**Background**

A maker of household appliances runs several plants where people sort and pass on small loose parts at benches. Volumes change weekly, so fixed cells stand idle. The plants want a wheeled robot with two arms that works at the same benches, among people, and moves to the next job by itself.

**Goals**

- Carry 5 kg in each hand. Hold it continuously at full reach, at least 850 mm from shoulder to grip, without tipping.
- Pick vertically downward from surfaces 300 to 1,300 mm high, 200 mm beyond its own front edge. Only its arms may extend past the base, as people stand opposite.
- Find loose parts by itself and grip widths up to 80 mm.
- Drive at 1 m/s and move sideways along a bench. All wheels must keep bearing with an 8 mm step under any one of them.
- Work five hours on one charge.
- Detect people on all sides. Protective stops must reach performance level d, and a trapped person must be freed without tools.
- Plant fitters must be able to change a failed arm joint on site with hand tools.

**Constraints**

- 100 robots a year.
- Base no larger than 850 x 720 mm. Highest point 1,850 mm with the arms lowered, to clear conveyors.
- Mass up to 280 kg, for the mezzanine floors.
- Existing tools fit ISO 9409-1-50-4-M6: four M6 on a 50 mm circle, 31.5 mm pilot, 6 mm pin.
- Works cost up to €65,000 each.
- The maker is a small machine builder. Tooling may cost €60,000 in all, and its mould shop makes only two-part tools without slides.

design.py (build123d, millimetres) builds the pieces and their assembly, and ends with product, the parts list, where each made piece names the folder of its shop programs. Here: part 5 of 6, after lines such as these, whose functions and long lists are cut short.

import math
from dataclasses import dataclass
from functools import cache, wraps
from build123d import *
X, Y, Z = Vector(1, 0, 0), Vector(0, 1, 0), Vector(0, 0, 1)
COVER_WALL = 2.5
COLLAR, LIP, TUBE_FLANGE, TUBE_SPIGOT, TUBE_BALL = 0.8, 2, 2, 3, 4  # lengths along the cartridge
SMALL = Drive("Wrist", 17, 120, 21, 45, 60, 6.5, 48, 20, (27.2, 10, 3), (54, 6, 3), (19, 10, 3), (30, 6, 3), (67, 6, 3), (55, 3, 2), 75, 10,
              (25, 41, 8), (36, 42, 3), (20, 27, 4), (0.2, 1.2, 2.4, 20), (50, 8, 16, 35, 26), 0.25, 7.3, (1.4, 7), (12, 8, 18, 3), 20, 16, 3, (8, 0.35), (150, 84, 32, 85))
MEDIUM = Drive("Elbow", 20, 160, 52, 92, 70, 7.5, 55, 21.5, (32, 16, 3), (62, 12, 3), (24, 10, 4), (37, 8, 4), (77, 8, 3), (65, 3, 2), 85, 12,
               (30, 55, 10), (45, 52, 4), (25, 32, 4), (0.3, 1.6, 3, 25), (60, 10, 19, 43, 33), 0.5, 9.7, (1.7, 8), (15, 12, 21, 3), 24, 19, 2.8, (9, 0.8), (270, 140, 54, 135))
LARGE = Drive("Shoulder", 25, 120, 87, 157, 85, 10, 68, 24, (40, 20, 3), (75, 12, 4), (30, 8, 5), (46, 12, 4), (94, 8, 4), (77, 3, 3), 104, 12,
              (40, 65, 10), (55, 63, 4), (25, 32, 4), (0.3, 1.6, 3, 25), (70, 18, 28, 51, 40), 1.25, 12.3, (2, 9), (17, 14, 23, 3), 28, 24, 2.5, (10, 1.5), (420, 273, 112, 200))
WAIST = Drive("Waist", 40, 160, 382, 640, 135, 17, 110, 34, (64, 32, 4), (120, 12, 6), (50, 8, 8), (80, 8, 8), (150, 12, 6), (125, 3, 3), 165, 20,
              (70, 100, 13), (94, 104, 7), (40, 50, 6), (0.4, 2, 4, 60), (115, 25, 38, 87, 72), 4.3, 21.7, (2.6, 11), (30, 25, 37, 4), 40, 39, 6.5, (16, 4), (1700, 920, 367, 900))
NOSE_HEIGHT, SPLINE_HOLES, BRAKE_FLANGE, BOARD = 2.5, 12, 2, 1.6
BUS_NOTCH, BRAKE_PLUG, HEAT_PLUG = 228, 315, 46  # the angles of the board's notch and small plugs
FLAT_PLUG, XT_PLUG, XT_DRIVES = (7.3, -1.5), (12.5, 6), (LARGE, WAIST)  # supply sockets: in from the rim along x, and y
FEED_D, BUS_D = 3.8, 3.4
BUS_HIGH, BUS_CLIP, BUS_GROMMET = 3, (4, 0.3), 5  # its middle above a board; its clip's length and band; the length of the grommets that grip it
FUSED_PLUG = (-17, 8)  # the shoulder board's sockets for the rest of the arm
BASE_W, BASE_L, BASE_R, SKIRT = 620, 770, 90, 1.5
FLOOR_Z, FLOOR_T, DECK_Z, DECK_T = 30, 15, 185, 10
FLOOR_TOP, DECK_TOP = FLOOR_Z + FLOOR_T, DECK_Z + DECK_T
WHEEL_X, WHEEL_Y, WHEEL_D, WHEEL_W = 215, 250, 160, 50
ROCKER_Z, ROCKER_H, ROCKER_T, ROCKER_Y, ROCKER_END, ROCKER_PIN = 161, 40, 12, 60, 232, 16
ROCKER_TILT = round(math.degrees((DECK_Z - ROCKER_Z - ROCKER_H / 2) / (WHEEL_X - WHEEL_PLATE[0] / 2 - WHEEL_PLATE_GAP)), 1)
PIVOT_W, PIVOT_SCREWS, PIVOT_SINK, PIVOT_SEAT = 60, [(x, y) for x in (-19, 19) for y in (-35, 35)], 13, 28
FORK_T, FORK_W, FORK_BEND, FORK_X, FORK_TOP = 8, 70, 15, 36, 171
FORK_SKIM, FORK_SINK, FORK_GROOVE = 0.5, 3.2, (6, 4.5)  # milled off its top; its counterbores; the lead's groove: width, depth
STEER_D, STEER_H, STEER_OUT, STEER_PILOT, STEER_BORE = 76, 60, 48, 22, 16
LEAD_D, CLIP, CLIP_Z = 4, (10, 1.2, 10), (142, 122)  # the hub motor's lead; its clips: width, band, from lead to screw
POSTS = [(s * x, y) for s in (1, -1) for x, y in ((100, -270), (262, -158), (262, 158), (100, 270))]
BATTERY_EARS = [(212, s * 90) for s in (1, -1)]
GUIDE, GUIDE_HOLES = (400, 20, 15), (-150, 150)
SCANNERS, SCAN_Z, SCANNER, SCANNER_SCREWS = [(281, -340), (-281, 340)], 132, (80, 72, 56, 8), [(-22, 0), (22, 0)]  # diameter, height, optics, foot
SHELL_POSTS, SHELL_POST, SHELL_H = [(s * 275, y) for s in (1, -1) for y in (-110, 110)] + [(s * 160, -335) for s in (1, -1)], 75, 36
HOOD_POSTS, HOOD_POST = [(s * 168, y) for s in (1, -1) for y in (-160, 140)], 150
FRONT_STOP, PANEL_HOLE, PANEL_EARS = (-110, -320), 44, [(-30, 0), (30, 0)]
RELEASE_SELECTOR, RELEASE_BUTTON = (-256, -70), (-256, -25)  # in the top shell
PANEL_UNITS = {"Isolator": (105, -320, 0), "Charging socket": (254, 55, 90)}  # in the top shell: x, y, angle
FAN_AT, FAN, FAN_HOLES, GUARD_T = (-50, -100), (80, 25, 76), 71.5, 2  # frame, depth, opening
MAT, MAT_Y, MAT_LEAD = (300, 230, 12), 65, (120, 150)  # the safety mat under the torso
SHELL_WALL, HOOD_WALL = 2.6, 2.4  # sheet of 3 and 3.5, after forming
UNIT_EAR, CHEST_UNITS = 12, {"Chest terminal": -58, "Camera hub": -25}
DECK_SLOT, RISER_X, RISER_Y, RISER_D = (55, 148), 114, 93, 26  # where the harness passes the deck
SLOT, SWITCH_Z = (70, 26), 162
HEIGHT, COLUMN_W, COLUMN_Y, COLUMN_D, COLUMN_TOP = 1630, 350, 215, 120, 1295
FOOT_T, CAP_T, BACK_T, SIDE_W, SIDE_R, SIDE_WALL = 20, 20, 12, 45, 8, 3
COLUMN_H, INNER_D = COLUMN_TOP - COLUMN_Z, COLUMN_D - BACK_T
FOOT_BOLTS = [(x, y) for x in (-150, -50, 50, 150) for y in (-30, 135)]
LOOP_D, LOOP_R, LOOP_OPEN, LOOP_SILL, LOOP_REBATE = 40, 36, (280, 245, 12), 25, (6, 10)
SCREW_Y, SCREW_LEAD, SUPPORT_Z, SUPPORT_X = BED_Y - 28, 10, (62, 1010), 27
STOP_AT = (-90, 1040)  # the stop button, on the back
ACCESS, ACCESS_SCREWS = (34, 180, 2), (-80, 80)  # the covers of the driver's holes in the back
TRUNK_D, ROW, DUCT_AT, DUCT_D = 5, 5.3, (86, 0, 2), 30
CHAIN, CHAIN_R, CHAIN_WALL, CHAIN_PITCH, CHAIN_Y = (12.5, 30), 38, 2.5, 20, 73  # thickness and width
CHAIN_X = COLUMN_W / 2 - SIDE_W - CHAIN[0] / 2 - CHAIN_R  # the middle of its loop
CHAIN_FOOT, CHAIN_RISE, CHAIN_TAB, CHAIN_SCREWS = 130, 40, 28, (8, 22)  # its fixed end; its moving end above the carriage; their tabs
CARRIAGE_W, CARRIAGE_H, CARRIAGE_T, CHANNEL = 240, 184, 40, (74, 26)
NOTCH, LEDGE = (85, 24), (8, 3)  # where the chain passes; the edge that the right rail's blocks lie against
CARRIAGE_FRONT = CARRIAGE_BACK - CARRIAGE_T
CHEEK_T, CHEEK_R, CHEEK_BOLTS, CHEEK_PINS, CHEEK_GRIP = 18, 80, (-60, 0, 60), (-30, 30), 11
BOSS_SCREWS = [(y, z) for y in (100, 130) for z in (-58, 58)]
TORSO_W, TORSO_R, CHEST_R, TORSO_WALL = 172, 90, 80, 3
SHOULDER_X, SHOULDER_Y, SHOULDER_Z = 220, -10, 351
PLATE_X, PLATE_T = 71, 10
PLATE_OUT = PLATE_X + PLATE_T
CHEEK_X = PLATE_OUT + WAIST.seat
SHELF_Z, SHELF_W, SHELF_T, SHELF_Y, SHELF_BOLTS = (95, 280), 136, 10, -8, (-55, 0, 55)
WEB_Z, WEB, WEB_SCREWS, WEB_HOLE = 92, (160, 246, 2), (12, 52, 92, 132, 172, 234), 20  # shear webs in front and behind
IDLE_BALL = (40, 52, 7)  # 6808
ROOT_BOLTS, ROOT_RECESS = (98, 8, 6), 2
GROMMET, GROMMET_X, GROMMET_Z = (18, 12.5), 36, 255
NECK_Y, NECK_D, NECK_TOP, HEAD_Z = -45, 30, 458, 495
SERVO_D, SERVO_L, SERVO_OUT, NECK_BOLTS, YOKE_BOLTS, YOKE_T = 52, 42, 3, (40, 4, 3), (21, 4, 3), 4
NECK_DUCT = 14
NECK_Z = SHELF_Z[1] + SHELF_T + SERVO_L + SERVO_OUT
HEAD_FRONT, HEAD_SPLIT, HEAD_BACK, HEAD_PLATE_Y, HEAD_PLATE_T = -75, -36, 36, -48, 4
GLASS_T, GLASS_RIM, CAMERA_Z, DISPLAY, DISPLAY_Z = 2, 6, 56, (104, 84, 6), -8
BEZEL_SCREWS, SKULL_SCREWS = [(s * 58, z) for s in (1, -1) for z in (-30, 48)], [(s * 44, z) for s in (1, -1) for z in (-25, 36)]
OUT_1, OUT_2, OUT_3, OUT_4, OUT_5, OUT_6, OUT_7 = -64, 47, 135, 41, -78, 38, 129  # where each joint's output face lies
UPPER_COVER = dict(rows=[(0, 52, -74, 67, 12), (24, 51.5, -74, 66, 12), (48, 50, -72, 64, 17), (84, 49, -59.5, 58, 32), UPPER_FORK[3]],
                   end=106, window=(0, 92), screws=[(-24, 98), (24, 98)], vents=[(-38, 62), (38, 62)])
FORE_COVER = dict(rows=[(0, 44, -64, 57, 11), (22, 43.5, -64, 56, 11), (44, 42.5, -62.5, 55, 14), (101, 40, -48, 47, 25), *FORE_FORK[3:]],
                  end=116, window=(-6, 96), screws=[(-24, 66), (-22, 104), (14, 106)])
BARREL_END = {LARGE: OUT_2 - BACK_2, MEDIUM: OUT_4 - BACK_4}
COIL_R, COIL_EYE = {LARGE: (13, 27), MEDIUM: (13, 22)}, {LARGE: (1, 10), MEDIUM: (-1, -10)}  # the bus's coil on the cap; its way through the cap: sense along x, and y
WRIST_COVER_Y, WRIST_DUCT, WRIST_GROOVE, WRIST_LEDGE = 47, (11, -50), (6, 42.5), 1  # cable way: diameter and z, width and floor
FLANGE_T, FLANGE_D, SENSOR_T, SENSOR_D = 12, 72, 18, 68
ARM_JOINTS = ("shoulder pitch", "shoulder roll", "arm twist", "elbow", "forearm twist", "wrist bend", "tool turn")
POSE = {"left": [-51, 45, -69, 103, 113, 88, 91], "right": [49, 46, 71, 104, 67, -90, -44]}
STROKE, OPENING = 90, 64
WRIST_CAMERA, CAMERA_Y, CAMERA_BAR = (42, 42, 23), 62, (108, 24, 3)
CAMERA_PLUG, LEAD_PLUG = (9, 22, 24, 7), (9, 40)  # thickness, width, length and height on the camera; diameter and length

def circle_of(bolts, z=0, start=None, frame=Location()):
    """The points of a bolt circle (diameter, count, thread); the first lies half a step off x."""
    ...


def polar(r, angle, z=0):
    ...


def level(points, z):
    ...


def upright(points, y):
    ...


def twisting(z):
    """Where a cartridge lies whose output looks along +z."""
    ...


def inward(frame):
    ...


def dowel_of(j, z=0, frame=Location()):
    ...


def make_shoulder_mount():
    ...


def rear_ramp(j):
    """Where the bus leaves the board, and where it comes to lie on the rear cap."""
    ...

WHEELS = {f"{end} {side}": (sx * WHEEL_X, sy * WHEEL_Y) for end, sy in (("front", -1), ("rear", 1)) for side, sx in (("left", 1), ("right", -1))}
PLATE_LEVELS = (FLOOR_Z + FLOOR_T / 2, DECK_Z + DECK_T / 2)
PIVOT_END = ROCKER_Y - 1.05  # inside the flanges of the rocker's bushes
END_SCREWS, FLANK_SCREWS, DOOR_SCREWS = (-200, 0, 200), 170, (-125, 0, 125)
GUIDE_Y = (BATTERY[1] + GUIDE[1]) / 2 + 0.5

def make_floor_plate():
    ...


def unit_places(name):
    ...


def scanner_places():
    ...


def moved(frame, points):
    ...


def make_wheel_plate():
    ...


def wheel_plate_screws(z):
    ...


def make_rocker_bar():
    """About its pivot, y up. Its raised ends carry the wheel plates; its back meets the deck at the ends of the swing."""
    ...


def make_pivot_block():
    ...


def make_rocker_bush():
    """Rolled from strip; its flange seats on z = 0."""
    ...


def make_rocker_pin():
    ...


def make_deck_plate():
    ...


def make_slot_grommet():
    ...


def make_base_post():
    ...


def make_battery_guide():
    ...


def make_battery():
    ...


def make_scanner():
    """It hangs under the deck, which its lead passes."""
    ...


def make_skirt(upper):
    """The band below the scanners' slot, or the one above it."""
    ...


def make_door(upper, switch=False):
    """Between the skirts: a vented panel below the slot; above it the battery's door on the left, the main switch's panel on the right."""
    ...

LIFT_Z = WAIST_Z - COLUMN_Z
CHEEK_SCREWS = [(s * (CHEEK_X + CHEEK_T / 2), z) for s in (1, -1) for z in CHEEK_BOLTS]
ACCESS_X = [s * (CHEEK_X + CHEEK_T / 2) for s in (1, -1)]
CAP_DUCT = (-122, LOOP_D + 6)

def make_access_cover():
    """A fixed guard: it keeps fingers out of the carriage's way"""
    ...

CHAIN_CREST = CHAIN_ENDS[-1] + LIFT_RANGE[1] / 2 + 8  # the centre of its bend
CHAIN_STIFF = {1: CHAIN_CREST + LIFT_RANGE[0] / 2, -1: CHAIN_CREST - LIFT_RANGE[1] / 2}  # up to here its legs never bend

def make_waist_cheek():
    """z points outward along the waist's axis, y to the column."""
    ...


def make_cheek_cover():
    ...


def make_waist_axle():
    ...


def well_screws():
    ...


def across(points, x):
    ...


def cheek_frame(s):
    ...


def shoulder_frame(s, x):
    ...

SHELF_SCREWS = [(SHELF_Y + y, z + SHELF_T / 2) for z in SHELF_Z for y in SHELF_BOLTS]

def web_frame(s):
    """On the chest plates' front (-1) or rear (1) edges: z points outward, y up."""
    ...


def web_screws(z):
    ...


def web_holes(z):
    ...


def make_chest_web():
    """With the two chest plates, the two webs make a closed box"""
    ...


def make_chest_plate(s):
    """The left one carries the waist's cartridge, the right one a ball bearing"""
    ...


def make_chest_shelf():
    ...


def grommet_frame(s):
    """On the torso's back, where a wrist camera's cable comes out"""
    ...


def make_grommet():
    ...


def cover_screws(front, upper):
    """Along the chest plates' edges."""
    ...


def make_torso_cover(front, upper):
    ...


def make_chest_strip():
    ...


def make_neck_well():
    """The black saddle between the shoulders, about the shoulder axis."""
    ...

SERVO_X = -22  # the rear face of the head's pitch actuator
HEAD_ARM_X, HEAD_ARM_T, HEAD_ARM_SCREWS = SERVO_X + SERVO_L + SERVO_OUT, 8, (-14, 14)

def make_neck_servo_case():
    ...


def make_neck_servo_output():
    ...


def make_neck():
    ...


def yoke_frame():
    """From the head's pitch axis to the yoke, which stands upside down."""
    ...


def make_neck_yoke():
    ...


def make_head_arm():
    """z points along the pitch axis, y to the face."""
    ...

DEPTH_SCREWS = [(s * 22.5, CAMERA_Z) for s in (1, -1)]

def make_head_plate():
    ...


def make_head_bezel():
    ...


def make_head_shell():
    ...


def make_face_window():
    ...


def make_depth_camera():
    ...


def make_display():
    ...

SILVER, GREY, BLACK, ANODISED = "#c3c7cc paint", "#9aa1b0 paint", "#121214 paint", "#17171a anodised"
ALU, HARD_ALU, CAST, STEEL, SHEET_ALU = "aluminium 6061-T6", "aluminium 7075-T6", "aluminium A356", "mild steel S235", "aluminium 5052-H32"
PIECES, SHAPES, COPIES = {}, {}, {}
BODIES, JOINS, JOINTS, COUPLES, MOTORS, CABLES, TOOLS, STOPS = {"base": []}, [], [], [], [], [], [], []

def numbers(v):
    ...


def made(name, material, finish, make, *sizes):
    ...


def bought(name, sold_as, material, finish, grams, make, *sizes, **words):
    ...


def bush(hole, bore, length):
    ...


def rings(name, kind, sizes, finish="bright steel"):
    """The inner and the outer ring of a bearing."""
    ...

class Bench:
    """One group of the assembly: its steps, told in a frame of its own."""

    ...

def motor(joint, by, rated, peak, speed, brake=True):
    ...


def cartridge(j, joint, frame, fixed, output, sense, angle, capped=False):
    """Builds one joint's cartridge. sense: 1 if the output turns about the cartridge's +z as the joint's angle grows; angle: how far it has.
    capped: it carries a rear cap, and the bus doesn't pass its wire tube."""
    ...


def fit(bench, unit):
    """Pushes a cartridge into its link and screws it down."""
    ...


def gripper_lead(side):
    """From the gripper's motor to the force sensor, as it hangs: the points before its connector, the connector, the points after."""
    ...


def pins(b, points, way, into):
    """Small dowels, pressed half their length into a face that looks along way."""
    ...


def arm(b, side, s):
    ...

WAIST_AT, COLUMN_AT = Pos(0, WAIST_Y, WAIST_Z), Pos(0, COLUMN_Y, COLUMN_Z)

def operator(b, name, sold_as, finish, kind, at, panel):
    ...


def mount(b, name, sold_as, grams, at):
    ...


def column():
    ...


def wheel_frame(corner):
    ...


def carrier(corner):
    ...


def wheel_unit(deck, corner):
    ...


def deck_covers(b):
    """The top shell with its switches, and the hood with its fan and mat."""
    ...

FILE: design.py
def base(b):
    b.put(made("Floor plate", STEEL, BLACK, make_floor_plate), Z, Pos(0, 0, FLOOR_Z))
    b.step([b.copy(made("Base post", STEEL, "zinc steel", make_base_post), Pos(x, y, FLOOR_TOP)) for x, y in POSTS], Z, 30)
    b.screw(level(POSTS, FLOOR_Z), Z, 8, 25)
    b.step([b.copy(made("Battery guide", ALU, "aluminium", make_battery_guide), Pos(0, s * GUIDE_Y, FLOOR_TOP)) for s in (1, -1)], Z, 160)
    b.screw([(x, s * GUIDE_Y, FLOOR_TOP + GUIDE[2]) for x in GUIDE_HOLES for s in (1, -1)], -Z, 6, 25)
    deck = Bench("deck", Location(), "base")
    plate = deck.put(made("Deck plate", STEEL, BLACK, make_deck_plate), Z, Pos(0, 0, DECK_Z))
    deck.put(bought("Slot grommet", "self-adhesive grommet strip, 170 long", "rubber EPDM", "black rubber", 4, make_slot_grommet), Z, Pos(*DECK_SLOT, DECK_Z), glue=plate)
    rocker = Bench("rocker", Pos(0, -WHEEL_Y, ROCKER_Z), "rocker")
    block = rocker.put(made("Pivot block", ALU, "aluminium", make_pivot_block), Z, body="base")
    for s in (1, -1):
        rocker.put(made("Rocker pin", "alloy steel 42CrMo4", "blackened steel", make_rocker_pin), Y * s, Plane((0, s * PIVOT_END, 0), z_dir=Y * s).location, "base", 40, press=block)
        side = Bench(f"{'rear' if s > 0 else 'front'} rocker bar", rocker.frame * Plane((0, s * ROCKER_Y, 0), x_dir=X * -s, z_dir=Y * s).location, "rocker")
        bar = side.put(made("Rocker bar", "structural steel S355", "zinc steel", make_rocker_bar), Z)
        side.put(bought("Rocker bush", "flanged composite bush 16 x 18 x 12, flange 24", "steel with PTFE lining", "grey steel", 0, make_rocker_bush), -Z, twisting(0), travel=20, press=bar)
        rocker.take(side, Y * s, 30)
    rocker.joint("rocker", "base", "rocker", Y, (-ROCKER_TILT, ROCKER_TILT))
    JOINTS[-1]["holds_by"] = "load"  # the floor under the two wheels sets it
    STOPS.extend({"joint": "rocker", "at": s * ROCKER_TILT, "between": [bar, plate]} for s in (-1, 1))
    for corner, (x, y) in WHEELS.items():
        if y < 0:
            rocker.go(wheel_frame(corner), "rocker")
            rocker.put(made("Wheel plate", STEEL, BLACK, make_wheel_plate), Z, Pos(0, 0, DECK_Z))
            rocker.screw(wheel_plate_screws(DECK_TOP), -Z, 6, 20)
    deck.take(rocker, -Z, 40)
    deck.screw([(x, y - WHEEL_Y, ROCKER_Z - ROCKER_H / 2 + PIVOT_SINK) for x, y in PIVOT_SCREWS], Z, 8, 40)
    for corner in WHEELS:
        wheel_unit(deck, corner)
    b.take(deck, Z, 220)
    b.screw(level(POSTS, DECK_TOP), -Z, 8, 25)
    b.go(Pos(0, 0, DECK_TOP), "base")
    b.take(column(), Z, 200)
    b.screw([(x, y + COLUMN_Y, FOOT_T - 10) for x, y in FOOT_BOLTS], -Z, 10, 20)
    for name, sold_as, grams in (("Vision computer", "embedded vision computer 275 TOPS, 24 V 75 W", 2600), ("Motion controller", "fanless motion controller with four CAN FD ports, 24 V 30 W", 1300),
                                 ("Converter", "DC converter 48 V to 24 V, 300 W, with input fuse", 600), ("Contactor", "DC contactor 100 A, coil 24 V, with precharge", 300),
                                 ("Safety relay", "configurable safety relay 24 V, PL e, eight two-channel inputs, two pairs of contacts 60 V 6 A", 260), ("Main fuse", "fuse holder with fuse 80 A 80 V", 110),
                                 ("Bus terminal", "fused distribution block 48 V 100 A, 12 ways, with fused loop-through signal terminals", 260), ("Brake chopper", "brake chopper 56 V with resistor 200 W", 420),
                                 ("Enable fuse", "fuse holder with fuse 6 A 80 V", 30)):
        for at in unit_places(name):
            mount(b, name, sold_as, grams, at)
    b.go(Location(), "base")
    b.put(bought("Battery", "lithium battery pack 48 V 42 Ah, 2016 Wh, with protection and thermistor", "aluminium", "dark grey paint", 20000, make_battery), X, Pos(0, 0, FLOOR_TOP), travel=520)
    b.screw(level(BATTERY_EARS, FLOOR_TOP + 4), -Z, 6, 16)
    for s in (1, -1):
        b.go(Rot(0, 0, 90 - 90 * s), "base")
        for upper, (name, z) in enumerate(zip(("Skirt", "Upper skirt"), PLATE_LEVELS)):
            b.put(made(name, SHEET_ALU, GREY, make_skirt, upper), -Y, travel=260)
            b.screw([(x, -BASE_L / 2, z) for x in END_SCREWS], Y, 4, 10, "ISO7380")
            for k in (1, -1):
                b.screw([(k * BASE_W / 2, -FLANK_SCREWS, z)], X * -k, 4, 10, "ISO7380")
        at = Pos(BASE_W / 2 - SKIRT, 0, 0) * Plane.YZ.location
        b.put(made("Vent panel", SHEET_ALU, GREY, make_door, False), X, at)
        if s > 0:
            b.put(made("Battery door", SHEET_ALU, GREY, make_door, True), X, at)
        else:
            panel = Bench("switch panel", b.frame * at, "base")
            panel.put(made("Switch panel", SHEET_ALU, GREY, make_door, True, True), Z)
            operator(panel, "Main switch", "selector switch 22 mm, on and off", "black plastic", "knob", Pos(0, SWITCH_Z, SKIRT), SKIRT)
            b.take(panel, X)
        b.screw([(BASE_W / 2, y, z) for y in DOOR_SCREWS for z in PLATE_LEVELS], -X, 4, 10, "ISO7380")
    b.go(Pos(0, 0, DECK_TOP), "base")
    scanner = bought("Laser scanner", "safety laser scanner 275 degrees, type 3, PL d, with two OSSD outputs and Ethernet, 24 V 4 W", "PC", "black plastic", 450, make_scanner)
    for at in scanner_places():
        b.steps.append({"put": [b.copy(scanner, at * Pos(0, 0, -DECK_T))], "path": [[0, 0, -DECK_T - 3], numbers(at.y_axis.direction * -100)]})
        b.screw(moved(at, level(SCANNER_SCREWS, 0)), -Z, 5, 16)
    deck_covers(b)


def neck_servo(b, at, joint, on, moves, span):
    servo = "hollow joint actuator 52 x 45, strain wave 11, 100 to 1, with absolute encoder, driver and safe torque off, 48 V 30 W"
    by = b.step([b.copy(bought("Neck actuator", servo, "aluminium", "black", 270, make_neck_servo_case), at, on),
                 b.copy(bought("Neck actuator output", servo, "steel", "steel", 90, make_neck_servo_output), at, moves)], inward(at), 60)
    b.joint(joint, on, moves, inward(at), span, (at * Pos(0, 0, SERVO_L)).position)
    motor(joint, by, 3, 8, 90, False)


def idle_pivot(b):
    """Bearing and axle are pressed into the bare chest plate, while an anvil reaches the inner ring through the plate's bore."""
    was = b.frame, b.body
    b.go(WAIST_AT * cheek_frame(-1) * twisting(0), "carriage")
    inner, outer = rings("Waist idle bearing", "thin section ball bearing", IDLE_BALL)
    inner, _ = b.step([b.copy(inner, Pos(0, 0, WAIST.seat)), b.copy(outer, Pos(0, 0, WAIST.seat), "torso", press=b.plate)], -Z, 30)
    g = Bench("waist axle", b.frame, b.body)
    pins(g, dowel_of(WAIST), -Z, g.put(made("Waist axle", HARD_ALU, "aluminium", make_waist_axle), -Z, press=inner))
    b.take(g, -Z, 40)
    b.go(*was)


def torso(b):
    g = Bench("chest", WAIST_AT, "torso")
    sides = {}
    for s, name in ((1, "Left"), (-1, "Right")):
        side = sides[s] = Bench(name.lower() + " chest plate", WAIST_AT, "torso")
        side.plate = side.put(made(name + " chest plate", ALU, "aluminium", make_chest_plate, s), Z)
        if s < 0:
            idle_pivot(side)
        side.put(made("Shoulder mount", ALU, SILVER, make_shoulder_mount), X * s, shoulder_frame(s, PLATE_OUT))
        side.screw(circle_of(ROOT_BOLTS, frame=shoulder_frame(s, PLATE_X)), X * s, 6, 20)
    g.take(sides[1], X)
    for z, units in zip(SHELF_Z, ([("Chest terminal", "fused distribution block 48 V 60 A, 6 ways, with fused loop-through signal terminals"),
                                   ("Camera hub", "self-powered industrial USB 3 hub, isolated 24 V input, 20 W, four ports of 0.9 A")], [])):
        g.put(made("Chest shelf", ALU, "aluminium", make_chest_shelf), -X, Pos(0, SHELF_Y, z), travel=40)
        g.screw(across([p for p in SHELF_SCREWS if 0 < p[1] - z < SHELF_T], PLATE_OUT - 5), -X, 5, 16)
        for name, sold_as in units:
            mount(g, name, sold_as, 110, Pos(0, CHEST_UNITS[name], z + SHELF_T))
    neck_servo(g, Pos(0, NECK_Y, SHELF_Z[1] + SHELF_T), "head yaw", "torso", "neck", (-90, 90))
    g.screw(circle_of(NECK_BOLTS, SHELF_Z[1], frame=Pos(0, NECK_Y)), Z, 3, 16)
    g.put(made("Neck", ALU, ANODISED, make_neck), Z, Pos(0, NECK_Y, NECK_Z), "neck")
    g.screw(circle_of(NECK_BOLTS, NECK_Z + 4, frame=Pos(0, NECK_Y)), -Z, 3, 10, body="neck")
    g.take(sides[-1], -X)
    g.screw(across(SHELF_SCREWS, 5 - PLATE_OUT), X, 5, 16)
    g.put(made("Neck well", "PA12", BLACK, make_neck_well), Z, Pos(0, SHOULDER_Y, SHOULDER_Z))
    for s in (1, -1):
        g.screw(across(well_screws(), s * (PLATE_OUT - 4)), X * -s, 2.9, 13, "TAPPING")
    unit = cartridge(WAIST, "waist", WAIST_AT * cheek_frame(1) * twisting(0), "torso", "carriage", 1, 0)
    fit(g, unit)
    g.joint("waist", "carriage", "torso", X, (-10, 80), (CHEEK_X, 0, 0))
    motor("waist", unit.by, WAIST.rated, WAIST.peak, 45)
    for s in (1, -1):
        g.go(WAIST_AT * cheek_frame(s), "carriage")
        g.put(made("Waist cheek", ALU, "aluminium", make_waist_cheek), Z)
        g.screw(circle_of(WAIST.out, 9, 0), -Z, 8, 20)
        g.put(made("Cheek cover", "ABS", "#b0b5bf paint", make_cheek_cover), Z)
        g.screw([(x, y, CHEEK_T + 3) for y, x in BOSS_SCREWS], -Z, 4, 10, "ISO7380")
    covers(g, False)
    b.go(WAIST_AT, "carriage")
    b.take(g, -Y, 200)
    b.screw(upright(CHEEK_SCREWS, CARRIAGE_FRONT + CHEEK_GRIP), -Y, 8, 25)
    for x in ACCESS_X:
        b.go(COLUMN_AT * Pos(x, COLUMN_D, LIFT_Z) * Rot(-90, 0, 0), "base")
        b.put(made("Access cover", SHEET_ALU, BLACK, make_access_cover), Z, travel=30)
        b.screw([(0, z, ACCESS[2]) for z in ACCESS_SCREWS], -Z, 4, 10, "ISO7380")
    return unit


HEAD_AT = WAIST_AT * Pos(0, NECK_Y, HEAD_Z)


def head(b):
    b.go(HEAD_AT, "neck")
    yoke = b.put(made("Neck yoke", SHEET_ALU, ANODISED, make_neck_yoke), Z, yoke_frame())
    b.put(bush(NECK_DUCT, NECK_DUCT - 2, YOKE_T), Z, Pos(0, 0, NECK_TOP - HEAD_Z), glue=yoke)
    b.screw(circle_of(YOKE_BOLTS, NECK_TOP + YOKE_T - HEAD_Z), -Z, 3, 10)
    at = Pos(SERVO_X, 0, 0) * Rot(0, 90, 0)
    neck_servo(b, at, "head pitch", "neck", "head", (-10, 25))
    b.screw(circle_of(NECK_BOLTS, -YOKE_T, frame=at), X, 3, 10)
    b.go(HEAD_AT, "head")
    at = Plane((HEAD_ARM_X, 0, 0), x_dir=Z, z_dir=X).location
    b.put(made("Head arm", ALU, "aluminium", make_head_arm), X, at)
    b.screw(circle_of(NECK_BOLTS, HEAD_ARM_T - 4, frame=at), -X, 3, 10)
    ahead, back = Rot(90, 0, 0), HEAD_PLATE_Y + HEAD_PLATE_T
    b.put(made("Head plate", SHEET_ALU, "aluminium", make_head_plate), -Y, Pos(0, back, 0) * ahead)
    b.screw([(HEAD_ARM_X + HEAD_ARM_T / 2, HEAD_PLATE_Y, z) for z in HEAD_ARM_SCREWS], Y, 4, 12)
    b.put(bought("Head camera", "stereo depth camera 90 x 25 x 25, USB 5 V 3 W", "aluminium", "black", 75, make_depth_camera), -Y, Pos(0, HEAD_PLATE_Y, CAMERA_Z) * ahead)
    b.screw(upright(DEPTH_SCREWS, back), -Y, 3, 8)
    face = Bench("face", HEAD_AT, "head")
    bezel = face.put(made("Head bezel", "PA12", "#b0b5bf paint", make_head_bezel), Z)
    face.put(bought("Display", "5 inch display module, USB 5 V 2 W", "glass", "black plastic", 90, make_display), Y, Pos(0, HEAD_FRONT + GLASS_T + COVER_WALL, DISPLAY_Z) * ahead, glue=bezel)
    face.put(made("Face window", "acrylic", "#0c0c10 plastic", make_face_window), -Y, Pos(0, HEAD_FRONT + GLASS_T, 0), glue=bezel)
    b.take(face, -Y)
    b.screw(upright(BEZEL_SCREWS, back), -Y, 2.9, 13, "TAPPING")
    b.put(made("Head shell", "PA12", "#b0b5bf paint", make_head_shell), Y, travel=90)
    b.screw(upright(SKULL_SCREWS, back + 4), -Y, 3, 8, deep=HEAD_BACK - back - 15)


def covers(b, front):
    b.go(WAIST_AT * web_frame(-1 if front else 1), "torso")
    web = b.put(made("Chest web", SHEET_ALU, "aluminium", make_chest_web), Z, travel=60)
    b.screw(web_screws(WEB[2]), -Z, 4, 10, "ISO7380")
    if not front:
        b.step([b.copy(bush(WEB_HOLE, WEB_HOLE - 3, 4), Pos(p), glue=web) for p in web_holes(-1)], Z, 20)
    b.go(WAIST_AT, "torso")
    skin = {}
    for upper in (True, False):  # the belly cover slides in under the dipping edge of the chest cover
        name = f"{'Front' if front else 'Rear'} {'chest' if upper else 'belly'} cover"
        skin[upper] = b.put(made(name, "PA12" if upper else "ABS", GREY, make_torso_cover, front, upper), -Y if front else Y, travel=100)
        for s in (1, -1):
            b.screw(across(cover_screws(front, upper), s * (PLATE_OUT + 2)), X * -s, 4, 10, "ISO7380")
    for s in (1, -1) * (not front):
        b.put(bought("Grommet", "cable grommet 18, bore 12.5", "rubber EPDM", "black rubber", 2, make_grommet), inward(grommet_frame(s)), grommet_frame(s), travel=20, press=skin[True])
    if front:
        b.put(made("Chest strip", "acrylic", "#0c0c10 plastic", make_chest_strip), -Y, Pos(0, 3 - TORSO_R, 0), travel=30, glue=skin[True])


# ---------------------------------------------------------------- harness

RED, BLUE, VIOLET, DARK = "#b3261e plastic", "#24589c plastic", "#a06cc0 plastic", "#151515 rubber"
SLEEVE_D, CORE_BEND = 12, 7  # the outer cables' sleeves; the radius that the bus's loose cores take out of a wire tube
CORES = (-1.5, -0.5, 0.5, 1.5)  # places in the trunk: signals, USB, 0 V, 48 V


def lay(d, finish, stations):
    CABLES.append({"d": d, "finish": finish, "through": [[body, numbers(at), numbers(way)] for body, at, way in stations]})


def legs_of(way):
    return [b - a for (_, a), (_, b) in zip(way, way[1:])]


def cable(d, way, finish=DARK, radii={}):
    """Straight runs between the corners given, bent at a little over three diameters or at the radii named."""
    legs = legs_of(way)
    heads = [leg.normalized() for leg in legs]
    back = [0, *[radii.get(k, 3.1 * d) * math.tan(math.radians(u.get_angle(v) / 2)) for k, (u, v) in enumerate(zip(heads, heads[1:]), 1)], 0]
    room = [min(1, leg.length / (a + b + 1e-9)) for leg, a, b in zip(legs, back, back[1:])]
    stations = [(*way[0], heads[0])]
    for k, (body, at) in enumerate(way[1:-1], 1):
        reach = back[k] * min(room[k - 1:k + 1])
        stations += [(body, at - heads[k - 1] * reach, heads[k - 1]), (body, at + heads[k] * reach, heads[k])]
    stations.append((*way[-1], heads[-1]))
    lay(d, finish, [b for a, b in zip([None, *stations], stations) if not a or (b[1] - a[1]).length > 0.3])


def hanging(d, way, finish=DARK):
    """A free cable through the points given."""
    heads = [leg.normalized() for leg in legs_of(way)]
    lay(d, finish, [(*station, (u + v).normalized()) for station, u, v in zip(way, heads[:1] + heads, heads + heads[-1:])])


def over(u):
    """The height at which the bus lies on a cartridge's board."""
    return u.size.z_board + BOARD + BUS_HIGH


def plug(u, s):
    """Along the board and into its sockets: -1 for the cable from outside the cartridge, 1 for the one through it."""
    r, z = u.size.od / 2, over(u)
    if u.size in XT_DRIVES:
        x, y = s * (r - XT_PLUG[0]), XT_PLUG[1]
        return u.run((x - s * 24, y - 30, z), (x, y - 30, z), (x, y - 13, z))
    x = s * (r - FLAT_PLUG[0])
    return u.run((x - s * 15, 0, z), (x - s * 2, 0, z))


def from_behind(u, s, rise=24):
    way = plug(u, s)
    return [(u.body, way[0][1] + inward(u.frame) * rise), *way]


def through(u):
    """From the board's sockets through its clip, and with slack out through the wire tube."""
    j, z = u.size, over(u)
    x, slack = j.od / 2 - XT_PLUG[0], 2.4 - j.tube[1] / 2
    loop = u.run((x, -20, z), (x, -20, z + 25), (x + 6, 4, z + 25), (x + 6, 0, z)) if j in XT_DRIVES else []
    return plug(u, 1)[-1:] + loop + u.run((slack, 0, z), (slack, 0, z - 30)) + u.run((0, 0, 16), body=u.output)


def round_the_rim(u, d, start):
    """Along the motor's housing from the link's middle, through the board's notch and into its sockets."""
    j, r, z = u.size, u.size.od / 2, over(u)
    side, brake = r + d / 2 + 0.05, j.z_brake + BRAKE_FLANGE + 2
    spiral = [polar(side, 270 + (BUS_NOTCH - 270) * k / 4, start + (brake - start) * k / 4) for k in range(2, 5)]
    onto = [] if j in XT_DRIVES else [(26 - r, -20, z), (24 - r, 0, z)]
    return u.run(polar(side + 1, 264, j.z_motor + LIP + 4), *spiral, polar(side, BUS_NOTCH + 2, z + 0.6 * (j in XT_DRIVES)), *onto) + plug(u, -1)[-1:]


def coil(u, fork):
    """Out through the rear cap and round on it, toward the fork: the turns open and close as the joint moves."""
    j, (r0, r1), ramp = u.size, COIL_R[u.size], rear_ramp(u.size)
    ahead = (u.frame.inverse() * fork.frame * Pos(0, 0, 1)).position
    start = 90 * COIL_EYE[j][0] - 45
    sweep = 360 + (start - math.degrees(math.atan2(ahead.Y, ahead.X)) - 60) % 360
    steps = round(sweep / 40)
    return u.run(*ramp) + u.run(*[polar(r0 + (r1 - r0) * k / steps, start - sweep * k / steps, ramp[1].Z) for k in range(steps + 1)], body=fork.body)


def into_fork(u, fork, out, cover):
    """From the coil under the cover to the grommet in the fork's window."""
    j, (x, z) = u.size, cover["window"]
    turns = coil(u, fork)
    last = (fork.frame.inverse() * Pos(turns[-1][1])).position
    return turns + fork.run((last.X / 3, last.Y, j.od / 2 + 2.5), (x, out - BARREL_END[j] - 10, z), (x, 0, z))


def cartridge_leads(u):
    """The motor's three phases, the brake's pair and the winding thermistor's pair."""
    j, d = u.size, u.size.lead[0]
    r, hole, top = j.od / 2, j.motor[0] / 2, j.z_board + BOARD + d / 2 + 0.2
    for k, finish in zip((-1, 0, 1), (RED, DARK, BLUE)):
        x = k * (d + 0.1)
        cable(d, u.run((x, hole - 3.2, j.z_end - 2.5), (x, hole - 1.2, j.z_end + 0.6), (x, hole + 1.4, j.z_brake + 0.8), (x, hole + 2, j.z_brake + 6), (x, r + d / 2 - 0.2, j.z_board - 4),
                       (x, r + d / 2 - 0.2, top + d), (x, r - 5 * d, top)), finish)
    body = j.posts[0] / 2 - j.posts[2] - 2
    cable(1.2, u.run(polar(body, BRAKE_PLUG + 30, j.z_brake + 5), polar(r - 2, BRAKE_PLUG + 18, j.z_brake + 5), polar(r - 3.5, BRAKE_PLUG, j.z_brake + 5), polar(r - 3.5, BRAKE_PLUG, j.z_board)))
    x = j.lead[1] / 2 - 0.7
    cable(0.8, u.run((x, hole - 3.2, j.z_end - 2.5), (x, hole - 0.6, j.z_end + 0.6), (x, hole + 0.6, j.z_brake + 5), polar(body + 2, 65, j.z_brake + 5),
                     polar(r - 4, HEAT_PLUG, j.z_brake + 5), polar(r - 4, HEAT_PLUG, j.z_board)))


def arm_harness(chest, s, u, link):
    """The bus goes from board to board"""
    shelf = SHELF_Z[0] + SHELF_T
    cable(FEED_D, chest.run((s * 34, -58, shelf + 30), (s * 34, -58, shelf + 70), (s * 34, 10, 250), (s * 24, 10, 300)) + from_behind(u[1], -1))
    cable(FEED_D, through(u[1]) + link[1].run((0, 0, -LARGE.od / 2 - 2.9)) + round_the_rim(u[2], FEED_D, OUT_2 + 4))
    fused = u[2].run((FUSED_PLUG[0] + 2, COIL_EYE[LARGE][1], over(u[2])))
    cable(BUS_D, fused + into_fork(u[2], link[2], OUT_2, UPPER_COVER) + through(u[3])[::-1])
    cable(BUS_D, from_behind(u[3], -1)[::-1] + link[3].run((0, 2, -70), (0, 2, -MEDIUM.od / 2 - 2.7)) + round_the_rim(u[4], BUS_D, OUT_4 + 4))
    way = plug(u[4], 1)[1:] + u[4].run((20, 0, over(u[4])), (14, COIL_EYE[MEDIUM][1], over(u[4])))
    cable(BUS_D, way + into_fork(u[4], link[4], OUT_4, FORE_COVER) + plug(u[5], -1))
    low, groove = WRIST_DUCT[1], (WRIST_COVER_Y + WRIST_GROOVE[1]) / 2
    way = through(u[5]) + link[5].run((0, 0, low), (0, 22, low), (0, groove, low - 3.5), (0, groove, 0)) + through(u[6])[::-1]
    cable(BUS_D, way, radii={1: CORE_BEND, len(way) - 2: CORE_BEND})
    rim = SMALL.od / 2 + 2
    cable(BUS_D, plug(u[6], -1)[1:] + u[6].run((-8, 0, over(u[6])), (-1, rim + 2, over(u[6]) + 0.3), (0, rim + 0.6, SMALL.z_brake)) + link[6].run((0, -14, rim)) + plug(u[7], -1))
    cable(BUS_D, through(u[7]) + link[7].run((0, 0, -SENSOR_T - 3), (5, 0, 8 - SENSOR_T)), radii={1: CORE_BEND})
    cable(5, chest.run((s * GROMMET_X, -25, shelf + 22), (s * GROMMET_X, -25, shelf + 45), (s * GROMMET_X, 35, shelf + 80), (s * GROMMET_X, 35, GROMMET_Z - 2.3), (s * GROMMET_X, 62, GROMMET_Z - 0.8)), VIOLET)
    for unit in u[1:]:
        cartridge_leads(unit)


def outer_cables(chest, room, left, right):
    """The wrist cameras' cables in their sleeves, and the grippers' leads, as they hang."""
    hung = lambda link, *points: room.run(*points, body=link.body)
    leaving = lambda s: chest.run(*moved(grommet_frame(s), [(0, 0, -14), (0, 0, -4), (0, 0, 4)]))
    camera, socket = CAMERA_PLUG[3] - SENSOR_T, WRIST_CAMERA[0] / 2 + CAMERA_PLUG[2]
    hanging(SLEEVE_D, leaving(1) + chest.run((48, 112, 254), (90, 126, 250), (168, 60, 231)) + hung(left[2], (270, 30, 868)) + hung(left[3], (345, -110, 862))
            + hung(left[4], (390, -222, 885), (392, -285, 819)) + hung(left[5], (424, -330, 765), (448, -365, 800)) + hung(left[6], (426, -400, 897), (374, -415, 988)) + hung(left[7], (325, -412, 1028), (287, -400, 1035)))
    hanging(5, hung(left[7], (287, -400, 1035), (245, -395, 1020), (200, -400, 1000)) + left[7].run((-socket - 12, CAMERA_Y, camera), (-socket, CAMERA_Y, camera)), VIOLET)
    hanging(SLEEVE_D, leaving(-1) + chest.run((-48, 112, 260), (-95, 130, 266), (-188, 100, 274)) + hung(right[2], (-278, 90, 926)) + hung(right[3], (-288, -20, 852), (-297, -150, 864))
            + hung(right[4], (-355, -245, 905)) + hung(right[5], (-385, -290, 875), (-376, -320, 813)) + hung(right[6], (-336, -340, 785), (-280, -335, 815)) + hung(right[7], (-243, -340, 914), (-228, -362, 978)))
    hanging(5, hung(right[7], (-228, -362, 978), (-173, -375, 999), (-128, -405, 1028), (-180, -440, 1030)) + right[7].run((socket + 12, CAMERA_Y, camera), (socket, CAMERA_Y, camera)), VIOLET)
    for side, hand in (("left", left[7]), ("right", right[7])):
        before, at, after = gripper_lead(side)
        ends = moved(at, [Z * k * LEAD_PLUG[1] for k in (-0.6, -0.5, 0.5, 0.6)])
        hanging(4, hand.run(*before, *ends[:2]))
        hanging(4, hand.run(*ends[2:], *after))

def base_harness(deck, mast):
    low, panel = FLOOR_TOP + 103 - DECK_TOP, SHELL_POST + SHELL_WALL
    for d, finish, *points in (
            (7, RED, (216, -8, low), (246, -8, low), (246, -8, 38), (240, -160, 38), (150, -229, 39), (111, -229, 39)),  # battery to fuse
            (7, DARK, (216, 8, low), (250, 8, low), (250, 8, 52), (245, -150, 52), (190, -195, 52), (-70, -195, 52), (-86, -226, 39)),  # battery to bus
            (7, RED, (72.5, -234, 39), (72.5, -270, 42), (93, -302, 45)),  # fuse to isolator
            (7, RED, (109, -299, 45), (90, -258, 46), (90, -178, 42), (110, -140, 64), (135, -40, 64), (135, 20, 64)),  # isolator to first contactor
            (7, DARK, (*PANEL_UNITS["Charging socket"][:2], panel - 40), (250, 55, low), (216, 20, low)),  # charging socket to the pack's charging input
            (7, RED, (131, 46, 64), (89, 46, 64)),  # first to second contactor
            (7, RED, (85, 20, 64), (85, -130, 64), (30, -207, 62), (-29, -229, 39)),  # second contactor to bus
            (5, RED, (139, 24, 63), (147, 6, 63), (142, -20, 35), (142, -40, 35)),  # first contactor's input to converter
            (5, DARK, (-12, -215, 12), (-12, -187, 12), (125, -187, 12), (125, -160, 12)),  # bus to converter
            (5, DARK, (-30, -245, 12), (-30, -267.5, 12)),  # bus to chopper
            (5, DARK, (75, -100, 8), (35, -100, 8)),  # 24 V to the vision computer
            (4, DARK, (85, -40, 8), (85, -12, 8), (52, -12, 8), (52, 30, 8), (35, 30, 8)),  # 24 V to the motion controller
            (4, DARK, (110, -40, 12), (110, 97.5, 12)),  # 24 V to the safety relay
            (5, BLUE, (-50, -10, 20), (-50, 15, 20)),  # Ethernet
            (4, BLUE, (-135, 30, 12), (-153, 30, 12), (-153, -185, 12), (-108, -185, 12), (-108, -215, 12)),  # CAN to the bus terminal
            (3, DARK, (85, 97.5, 30), (85, 57.5, 30)), (3, DARK, (135, 97.5, 30), (135, 57.5, 30)),  # contactor coils
            (3, BLUE, (73, 110, 10), (35, 110, 10)),  # safety relay to the motion controller
            (4, DARK, (-266, 0, SWITCH_Z - DECK_TOP), (-230, 0, SWITCH_Z - DECK_TOP), (-230, 50, 24), (-135, 50, 24)),  # main switch
            (3, RED, (137, 27, 64), (170, 27, 64), (170, 60, 46), (170, 112, 46), (210, 140, 46), (210, 167, 32)),  # first contactor's input to the enable fuse
            (3, RED, (230, 167, 32), (230, 140, 38), (190, 104, 38), (143, 104, 38)),  # enable fuse to the safety relay
            (3, DARK, (100, -160, 6), (100, -180, 6), (-18, -180, 6), (-18, -215, 6)),  # 24 V to the bus terminal, for the standby line
            (3, DARK, (-26, -215, 14), (-26, -167, 14), (39, -167, 14), (39, 40, 14), (39, 68, 29)),  # standby line to the trunk's signal cable
            (4, DARK, (*RELEASE_SELECTOR, panel - 44), (*RELEASE_SELECTOR, 22), (-164, RELEASE_SELECTOR[1], 22), (-158, 0, 42), (-158, 133, 42), (60, 133, 42), (86, 122.5, 42)),  # release selector, six cores
            (4, DARK, (*RELEASE_BUTTON, panel - 44), (*RELEASE_BUTTON, 22), (-153, RELEASE_BUTTON[1], 22), (-153, 40, 32), (-153, 133, 26), (60, 133, 26), (86, 122.5, 26)),  # release button, four cores
            (3, RED, (143, 104, 30), (158.5, 104, 30), (158.5, -206, 30), (20, -206, 20), (-5, -222, 20)),  # enable line to the bus terminal
            (3, RED, (73, 104, 44), (41, 104, 44), (41, 126, 35)),  # enable line to the trunk's signal cable
            (4, DARK, (*FRONT_STOP, panel - 44), (*FRONT_STOP, 17), (-147, -290, 17), (-147, 133, 17), (56, 133, 20), (92, 122.5, 20)),  # front stop button
            (3, DARK, (*MAT_LEAD, HOOD_POST + HOOD_WALL), (*MAT_LEAD, 90), (120, 122.5, 90)),  # safety mat
            *[(1.5, core, (FAN_AT[0] + FAN[0] / 2, y, HOOD_POST - 20), (60, y, 125), (62, y, 60), (75, y, 40)) for core, y in ((RED, -68), (DARK, -72))],  # fan
            (4, BLUE, (*SCANNERS[0], 2), (*SCANNERS[0], 16), (200, -338, 16), (158.5, -305, 12), (158.5, 116, 12), (143, 116, 12)),  # front scanner
            (4, BLUE, (*SCANNERS[1], 2), (*SCANNERS[1], 16), (-268, 290, 12), (-268, 185, 12), (-190, 128.5, 10), (56, 128.5, 10), (80, 122.5, 10))):  # rear scanner
        cable(d, deck.run(*points), finish)
    for corner, (x, y) in WHEELS.items():
        s, fork = math.copysign(1, x), Bench(corner, wheel_frame(corner), corner + " fork")
        for n in (0, 1):
            way, lane, high = -60 + s * (6 + 6 * n + 12 * (y < 0)), -250 - 5 * n, 55 + 5 * (y > 0)
            run = [(way, -241, 35), (way, lane, high), (s * (150 + 5 * n), lane, high)]
            if y > 0:
                run += [(s * (182 + 5 * n), -175, high), (s * (182 + 5 * n), 160, high)]
            if n:
                cable(LEAD_D, deck.run(*run) + deck.run((x - s * STEER_D / 2, y - 2, 42) if y < 0 else (x - s * 12, y - 36, 42), body=carrier(corner)))
            else:  # it twists in the steering's bore, passes under the bearing in the fork's groove, and goes down the outside into the axle
                top, ridge, flank = STEER_H + 6, FORK_TOP - FORK_GROOVE[1] / 2, -FORK_X - FORK_T - CLIP[1] - LEAD_D / 2
                cable(LEAD_D, deck.run(*run[:-1], (*run[-1][:2], top)) + deck.run((x + s * 3, y, top), (x, y, 20), body=carrier(corner))
                      + fork.run((5, 0, ridge + 16), (5, 0, ridge), (flank, 0, ridge), (flank, 0, CLIP_Z[1] - 8), (flank - 5, 0, WHEEL_D / 2 + 16), (flank - 5, 0, WHEEL_D / 2), (-FORK_X - 3, 0, WHEEL_D / 2)))
    under, slot = -40, DECK_SLOT[1] + 2
    cable(6, deck.run((-20, -215, 29), (-20, -195, 29), (69, -195, 29), (69, -20, 52), (60, 0, 52), (60, 70, 52), (68, 90, 52), (68, slot, 52), (72, slot, under - 30), (20, 230, under - 30), (20, COLUMN_Y + SCREW_Y - 40, under - 30)))
    stop = mast.run((STOP_AT[0], COLUMN_D - 44, STOP_AT[1]), (STOP_AT[0], COLUMN_D - 62, STOP_AT[1]), (-125.5, COLUMN_D - 62, STOP_AT[1] - 10), (-125.5, RISER_Y + 3, STOP_AT[1] - 80))
    sill, back = COLUMN_H + CAP_T + LOOP_SILL, LOOP_D + 2.2
    dome = mast.run((-45, back, sill + LOOP_OPEN[1] - 6), (-80, back, sill + LOOP_OPEN[1] + 14), (-155, back, sill + LOOP_OPEN[1] + 14), (-155, back, sill), (*CAP_DUCT, sill - 16),
                    (*CAP_DUCT, COLUMN_H - 70), (-125.5, RISER_Y - 3, COLUMN_H - 140))
    for k, way, end in ((1, stop, [(32, slot, 70), (100, slot, 70), (100, 122.5, 70)]), (-1, dome, [(26, slot, 85), (26, 30, 85), (26, 10, 60), (26, -10, 60)])):
        y = RISER_Y + 3 * k
        cable(4, way + mast.run((-125.5, y, 70), (-RISER_X, y, 10)) + deck.run((-RISER_X, COLUMN_Y + y, under), (-65 + 3 * k, COLUMN_Y + y, under), (-65 + 3 * k, 200 + 3 * k, under),
                                                                                (end[0][0], 200 + 3 * k, under), (end[0][0], slot, under), *end))
    can, usb, minus, plus = (49 + k * ROW for k in CORES)
    ramp = lambda x: [(x, -60, 22), (x, -25, 32)]
    starts = ([(35, 68, 32), (can, 75, 32)], [(35, -135, 22), (usb, -112, 22), *ramp(usb)],
              [(-40, -215, 21), (-40, -173, 21), (minus, -173, 22), *ramp(minus)], [(-32, -215, 21), (-32, -180, 21), (plus, -180, 22), *ramp(plus)])
    return [deck.run(*start, (x, slot, 32), (x, slot, under), (x + 9, COLUMN_Y + RISER_Y - k * ROW, under), (RISER_X, COLUMN_Y + RISER_Y - k * ROW, under))
            for k, x, start in zip(CORES, (can, usb, minus, plus), starts)]


def harness(waist, arms):
    deck, mast, chest, skull = Bench("", Pos(0, 0, DECK_TOP), "base"), Bench("", COLUMN_AT, "base"), Bench("", WAIST_AT, "torso"), Bench("", HEAD_AT, "head")
    shelf, duct, board, lane = SHELF_Z[0] + SHELF_T, NOTCH[0] + 3, CHEEK_X - over(waist), 3.5 - PLATE_X
    riser, faller, crest, sill = CHAIN_X + CHAIN_R, CHAIN_X - CHAIN_R, CHAIN_CREST + CHAIN_R, LIFT_Z + CARRIAGE_H / 2 + 19
    ends = ([(38, 36, shelf + 12), (58, 0, shelf + 12), (58, -60, shelf + 12), (42, -60, shelf + 12)], [(30, 28, shelf + 8), (30, -13, shelf + 8)],
            [(21, 25, shelf + 34), (21, -54, shelf + 34)], [(-21, 22, shelf + 34), (-21, -54, shelf + 34)])
    for k, way, finish, end in zip(CORES, base_harness(deck, mast), (VIOLET, BLUE, DARK, RED), ends):
        y, z, rise = CHAIN_Y - k * ROW, k * ROW, 30 - k * ROW  # through the chain, the carriage and the waist
        way += mast.run((RISER_X, RISER_Y - k * ROW, 15), (riser, y, 85), (riser, y, CHAIN_FOOT))
        cable(TRUNK_D, way + mast.run((riser, y, crest), (faller, y, crest), (faller, y, sill), (duct, y, sill), (duct, y, LIFT_Z + z), body="carriage")
              + chest.run((duct, 152, z), (110, 122, z), (110, 92, z), (132, 52, z), (133, 0, z), body="carriage")
              + chest.run((lane, -4, z), (lane, rise + 12, z), (lane, rise + 12, 76), (end[0][0], rise, 80), *end), finish, {len(way): CHAIN_R, len(way) + 1: CHAIN_R})
    for y in (CHAIN_Y + s * (CHAIN[1] - CHAIN[0]) / 2 for s in (1, -1)):  # the energy chain's rolling links, round the trunk
        cable(CHAIN[0], mast.run((riser, y, CHAIN_STIFF[1])) + mast.run((riser, y, crest), (faller, y, crest), (faller, y, CHAIN_STIFF[-1]), body="carriage"), "black plastic", {1: CHAIN_R, 2: CHAIN_R})
    cartridge_leads(waist)
    cable(5, chest.run((-42, -66, shelf + 20), (-62, -66, shelf + 20), (-62, -2, shelf + 20), (-36, -2, shelf + 4), (-36, -2, shelf - 22), (board - 3, -22, shelf - 26)) + [(body, at - X * 2) for body, at in plug(waist, -1)[1:]])
    cable(3, chest.run((-42, -50, shelf + 11), (-56, -50, shelf + 11), (-56, -30, shelf + 11), (-42, -30, shelf + 11)), RED)  # standby line to the camera hub
    yoke = NECK_TOP + YOKE_T + 4 - HEAD_Z
    cable(3, chest.run((8, -66, shelf + 30), (8, -66, shelf + 90), (8, 2, SHELF_Z[1] - 20), (8, 2, SHELF_Z[1] + 30), (5, NECK_Y + 25.5, SHELF_Z[1] + 30)))
    for (x, y), start, finish, end in (
            ((0, 2.2), (0, -52, shelf + 30), DARK, skull.run((0, 24, yoke), (0, 20, -16.6), body="neck")),
            ((-2, -1.2), (-12, -25, shelf + 22), VIOLET, skull.run((-2, -35, yoke), body="neck") + skull.run((-8, -35, 16), (-8, -57, 16), (-8, -57, CAMERA_Z - 12.5))),
            ((2, -1.2), (12, -25, shelf + 22), BLUE, skull.run((2, -35, yoke), body="neck") + skull.run((4, -35, 4), (4, HEAD_FRONT + GLASS_T + COVER_WALL + DISPLAY[2], 4)))):
        cable(3, chest.run(start, (*start[:2], shelf + 50), (x, NECK_Y + y, SHELF_Z[1] - 25)) + skull.run((x, y, yoke), body="neck") + end, finish)
    for side, s in (("left", 1), ("right", -1)):
        arm_harness(chest, s, *arms[side])
    outer_cables(chest, Bench("", Location(), "base"), arms["left"][1], arms["right"][1])


def robot():
    b = Bench("robot", Location(), "base")
    base(b)
    waist = torso(b)
    arms = {side: arm(b, side, s) for side, s in (("left", 1), ("right", -1))}
    head(b)
    covers(b, True)
    harness(waist, arms)
    return b.steps


def reach(side, *angles):
    """The joint moves that take an arm to these angles, and its fingers to an opening."""
    return {f"{side} {joint}": to - now for joint, to, now in zip((*ARM_JOINTS, "finger"), angles, (*POSE[side], OPENING / 2))}


def show():
    both = lambda *q: {**reach("left", *q), **reach("right", -q[0], q[1], -q[2], q[3], 180 - q[4], -q[5], -q[6], q[7])}
    steer = lambda angle: {f"{corner} steering": angle for corner in WHEELS}
    moves = [({"roll": 250, "lift": 120, "head pitch": 22, **both(-45, 40, -72, 100, 105, 85, 90, STROKE / 2)}, 1.6),
             ({"lift": -60, "waist": 20, **both(-72, 62, -75, 58, 98, 80, 60, STROKE / 2)}, 1.6),
             (both(-72, 62, -75, 58, 98, 80, 60, 12), 0.7),
             ({"lift": 260, "waist": 0, "head pitch": 8, "head yaw": 40, **both(-50, 50, -70, 104, 112, 90, 90, 12)}, 2.2),
             ({"lift": 60, "head yaw": -40, **both(-62, 22, -98, 62, 85, 95, 25, 12)}, 1.6),
             (both(-62, 22, -98, 62, 85, 95, 25, STROKE / 2), 0.7),
             ({"lift": 0, "head yaw": 0, "head pitch": 0, **steer(90), **{joint: 0 for joint in both(*[0] * 8)}}, 1.4),
             (steer(0), 0.6)]
    return [{"move": move, "seconds": seconds} for move, seconds in moves]


def copies(name):
    return [place * SHAPES[name] for place in COPIES[name]]


def tree(body="base"):
    """The joints from the base outward."""
    return [k for j in JOINTS if j["on"] == body for k in (j, *tree(j["moves"]))]


if __name__ == "__main__":
    order = robot()
    assembly = Compound(children=[
        *copies("Floor plate"),  # Floor plate
        *copies("Base post"),  # Base post
        *copies("Cap screw M8x25"),  # Cap screw M8x25
        *copies("Battery guide"),  # Battery guide
        *copies("Cap screw M6x25"),  # Cap screw M6x25
        *copies("Deck plate"),  # Deck plate
        *copies("Slot grommet"),  # Slot grommet
        *copies("Pivot block"),  # Pivot block
        *copies("Rocker pin"),  # Rocker pin
        *copies("Rocker bar"),  # Rocker bar
        *copies("Rocker bush"),  # Rocker bush
        *copies("Wheel plate"),  # Wheel plate
        *copies("Cap screw M6x20"),  # Cap screw M6x20
        *copies("Cap screw M8x40"),  # Cap screw M8x40
        *copies("Steering actuator"),  # Steering actuator
        *copies("Steering actuator output"),  # Steering actuator output
        *copies("Countersunk screw M5x16"),  # Countersunk screw M5x16
        *copies("Coupling driver"),  # Coupling driver
        *copies("Countersunk screw M5x12"),  # Countersunk screw M5x12
        *copies("Steering bearing inner ring"),  # Steering bearing inner ring
        *copies("Steering bearing outer ring"),  # Steering bearing outer ring
        *copies("Coupling disc"),  # Coupling disc
        *copies("Steering hub"),  # Steering hub
        *copies("Cap screw M5x16"),  # Cap screw M5x16
        *copies("Wheel fork"),  # Wheel fork
        *copies("Dowel 3x6"),  # Dowel 3x6
        *copies("Cable clip"),  # Cable clip
        *copies("Button screw M4x10"),  # Button screw M4x10
        *copies("Hub motor stator"),  # Hub motor stator
        *copies("Hub motor wheel"),  # Hub motor wheel
        *copies("Column back"),  # Column back
        *copies("Lift rail"),  # Lift rail
        *copies("Cap screw M5x18"),  # Cap screw M5x18
        *copies("Rail block"),  # Rail block
        *copies("Emergency stop"),  # Emergency stop
        *copies("Operator nut"),  # Operator nut
        *copies("Ball screw"),  # Ball screw
        *copies("Ball nut"),  # Ball nut
        *copies("Nut bracket"),  # Nut bracket
        *copies("Fixed support"),  # Fixed support
        *copies("Fixed support inner ring"),  # Fixed support inner ring
        *copies("Floating support"),  # Floating support
        *copies("Floating support inner ring"),  # Floating support inner ring
        *copies("Shaft coupling"),  # Shaft coupling
        *copies("Cap screw M6x40"),  # Cap screw M6x40
        *copies("Carriage"),  # Carriage
        *copies("Cable bush 30x16"),  # Cable bush 30x16
        *copies("Dowel 6x12"),  # Dowel 6x12
        *copies("Cap screw M5x20"),  # Cap screw M5x20
        *copies("Stop block"),  # Stop block
        *copies("Buffer"),  # Buffer
        *copies("Bellows sill"),  # Bellows sill
        *copies("Column side"),  # Column side
        *copies("Cap screw M6x16"),  # Cap screw M6x16
        *copies("Energy chain"),  # Energy chain
        *copies("Chain anchor"),  # Chain anchor
        *copies("Chain end bracket"),  # Chain end bracket
        *copies("Button screw M4x6"),  # Button screw M4x6
        *copies("Column foot"),  # Column foot
        *copies("Cable bush 26x30"),  # Cable bush 26x30
        *copies("Lift motor"),  # Lift motor
        *copies("Lift motor shaft"),  # Lift motor shaft
        *copies("Top loop"),  # Top loop
        *copies("Dome camera"),  # Dome camera
        *copies("Cap screw M5x40"),  # Cap screw M5x40
        *copies("Column cap"),  # Column cap
        *copies("Lower bellows"),  # Lower bellows
        *copies("Upper bellows"),  # Upper bellows
        *copies("Cap screw M10x20"),  # Cap screw M10x20
        *copies("Vision computer"),  # Vision computer
        *copies("Motion controller"),  # Motion controller
        *copies("Converter"),  # Converter
        *copies("Contactor"),  # Contactor
        *copies("Safety relay"),  # Safety relay
        *copies("Main fuse"),  # Main fuse
        *copies("Bus terminal"),  # Bus terminal
        *copies("Brake chopper"),  # Brake chopper
        *copies("Enable fuse"),  # Enable fuse
        *copies("Battery"),  # Battery
        *copies("Skirt"),  # Skirt
        *copies("Upper skirt"),  # Upper skirt
        *copies("Vent panel"),  # Vent panel
        *copies("Battery door"),  # Battery door
        *copies("Switch panel"),  # Switch panel
        *copies("Main switch"),  # Main switch
        *copies("Laser scanner"),  # Laser scanner
        *copies("Top shell"),  # Top shell
        *copies("Brake release selector"),  # Brake release selector
        *copies("Brake release button"),  # Brake release button
        *copies("Isolator"),  # Isolator
        *copies("Charging socket"),  # Charging socket
        *copies("Hood"),  # Hood
        *copies("Fan"),  # Fan
        *copies("Fan guard"),  # Fan guard
        *copies("Safety mat"),  # Safety mat
        *copies("Standoff M5x75"),  # Standoff M5x75
        *copies("Button screw M5x10"),  # Button screw M5x10
        *copies("Standoff M5x150"),  # Standoff M5x150
        *copies("Left chest plate"),  # Left chest plate
        *copies("Shoulder mount"),  # Shoulder mount
        *copies("Right chest plate"),  # Right chest plate
        *copies("Chest shelf"),  # Chest shelf
        *copies("Chest terminal"),  # Chest terminal
        *copies("Camera hub"),  # Camera hub
        *copies("Neck actuator"),  # Neck actuator
        *copies("Neck actuator output"),  # Neck actuator output
        *copies("Cap screw M3x16"),  # Cap screw M3x16
        *copies("Neck"),  # Neck
        *copies("Cap screw M3x10"),  # Cap screw M3x10
        *copies("Neck well"),  # Neck well
        *copies("Tapping screw 2.9x13"),  # Tapping screw 2.9x13
        *copies("Waist bearing housing"),  # Waist bearing housing
        *copies("Waist crossed roller inner ring"),  # Waist crossed roller inner ring
        *copies("Waist crossed roller outer ring"),  # Waist crossed roller outer ring
        *copies("Waist lip seal"),  # Waist lip seal
        *copies("Waist output flange"),  # Waist output flange
        *copies("Cable bush 27x4.5"),  # Cable bush 27x4.5
        *copies("Waist gear housing"),  # Waist gear housing
        *copies("Waist friction shim"),  # Waist friction shim
        *copies("Waist clamp plate"),  # Waist clamp plate
        *copies("Waist flexspline"),  # Waist flexspline
        *copies("Waist wire tube"),  # Waist wire tube
        *copies("Waist circular spline"),  # Waist circular spline
        *copies("Waist motor shaft"),  # Waist motor shaft
        *copies("Waist rotor"),  # Waist rotor
        *copies("Waist ball bearing inner ring"),  # Waist ball bearing inner ring
        *copies("Waist ball bearing outer ring"),  # Waist ball bearing outer ring
        *copies("Waist tube bearing inner ring"),  # Waist tube bearing inner ring
        *copies("Waist tube bearing outer ring"),  # Waist tube bearing outer ring
        *copies("Waist tube seal"),  # Waist tube seal
        *copies("Waist motor housing"),  # Waist motor housing
        *copies("Waist stator"),  # Waist stator
        *copies("Bearing retainer 50"),  # Bearing retainer 50
        *copies("Countersunk screw M2x6"),  # Countersunk screw M2x6
        *copies("Waist wave washer"),  # Waist wave washer
        *copies("Waist end plate"),  # Waist end plate
        *copies("Waist brake body"),  # Waist brake body
        *copies("Waist brake disc"),  # Waist brake disc
        *copies("Standoff M3x20"),  # Standoff M3x20
        *copies("Waist wave generator"),  # Waist wave generator
        *copies("Waist motor encoder ring"),  # Waist motor encoder ring
        *copies("Cap screw M6x80"),  # Cap screw M6x80
        *copies("Waist output encoder ring"),  # Waist output encoder ring
        *copies("Waist drive board"),  # Waist drive board
        *copies("Encoder read head"),  # Encoder read head
        *copies("Cap screw M3x6"),  # Cap screw M3x6
        *copies("Cable bush 25x6"),  # Cable bush 25x6
        *copies("Waist idle bearing inner ring"),  # Waist idle bearing inner ring
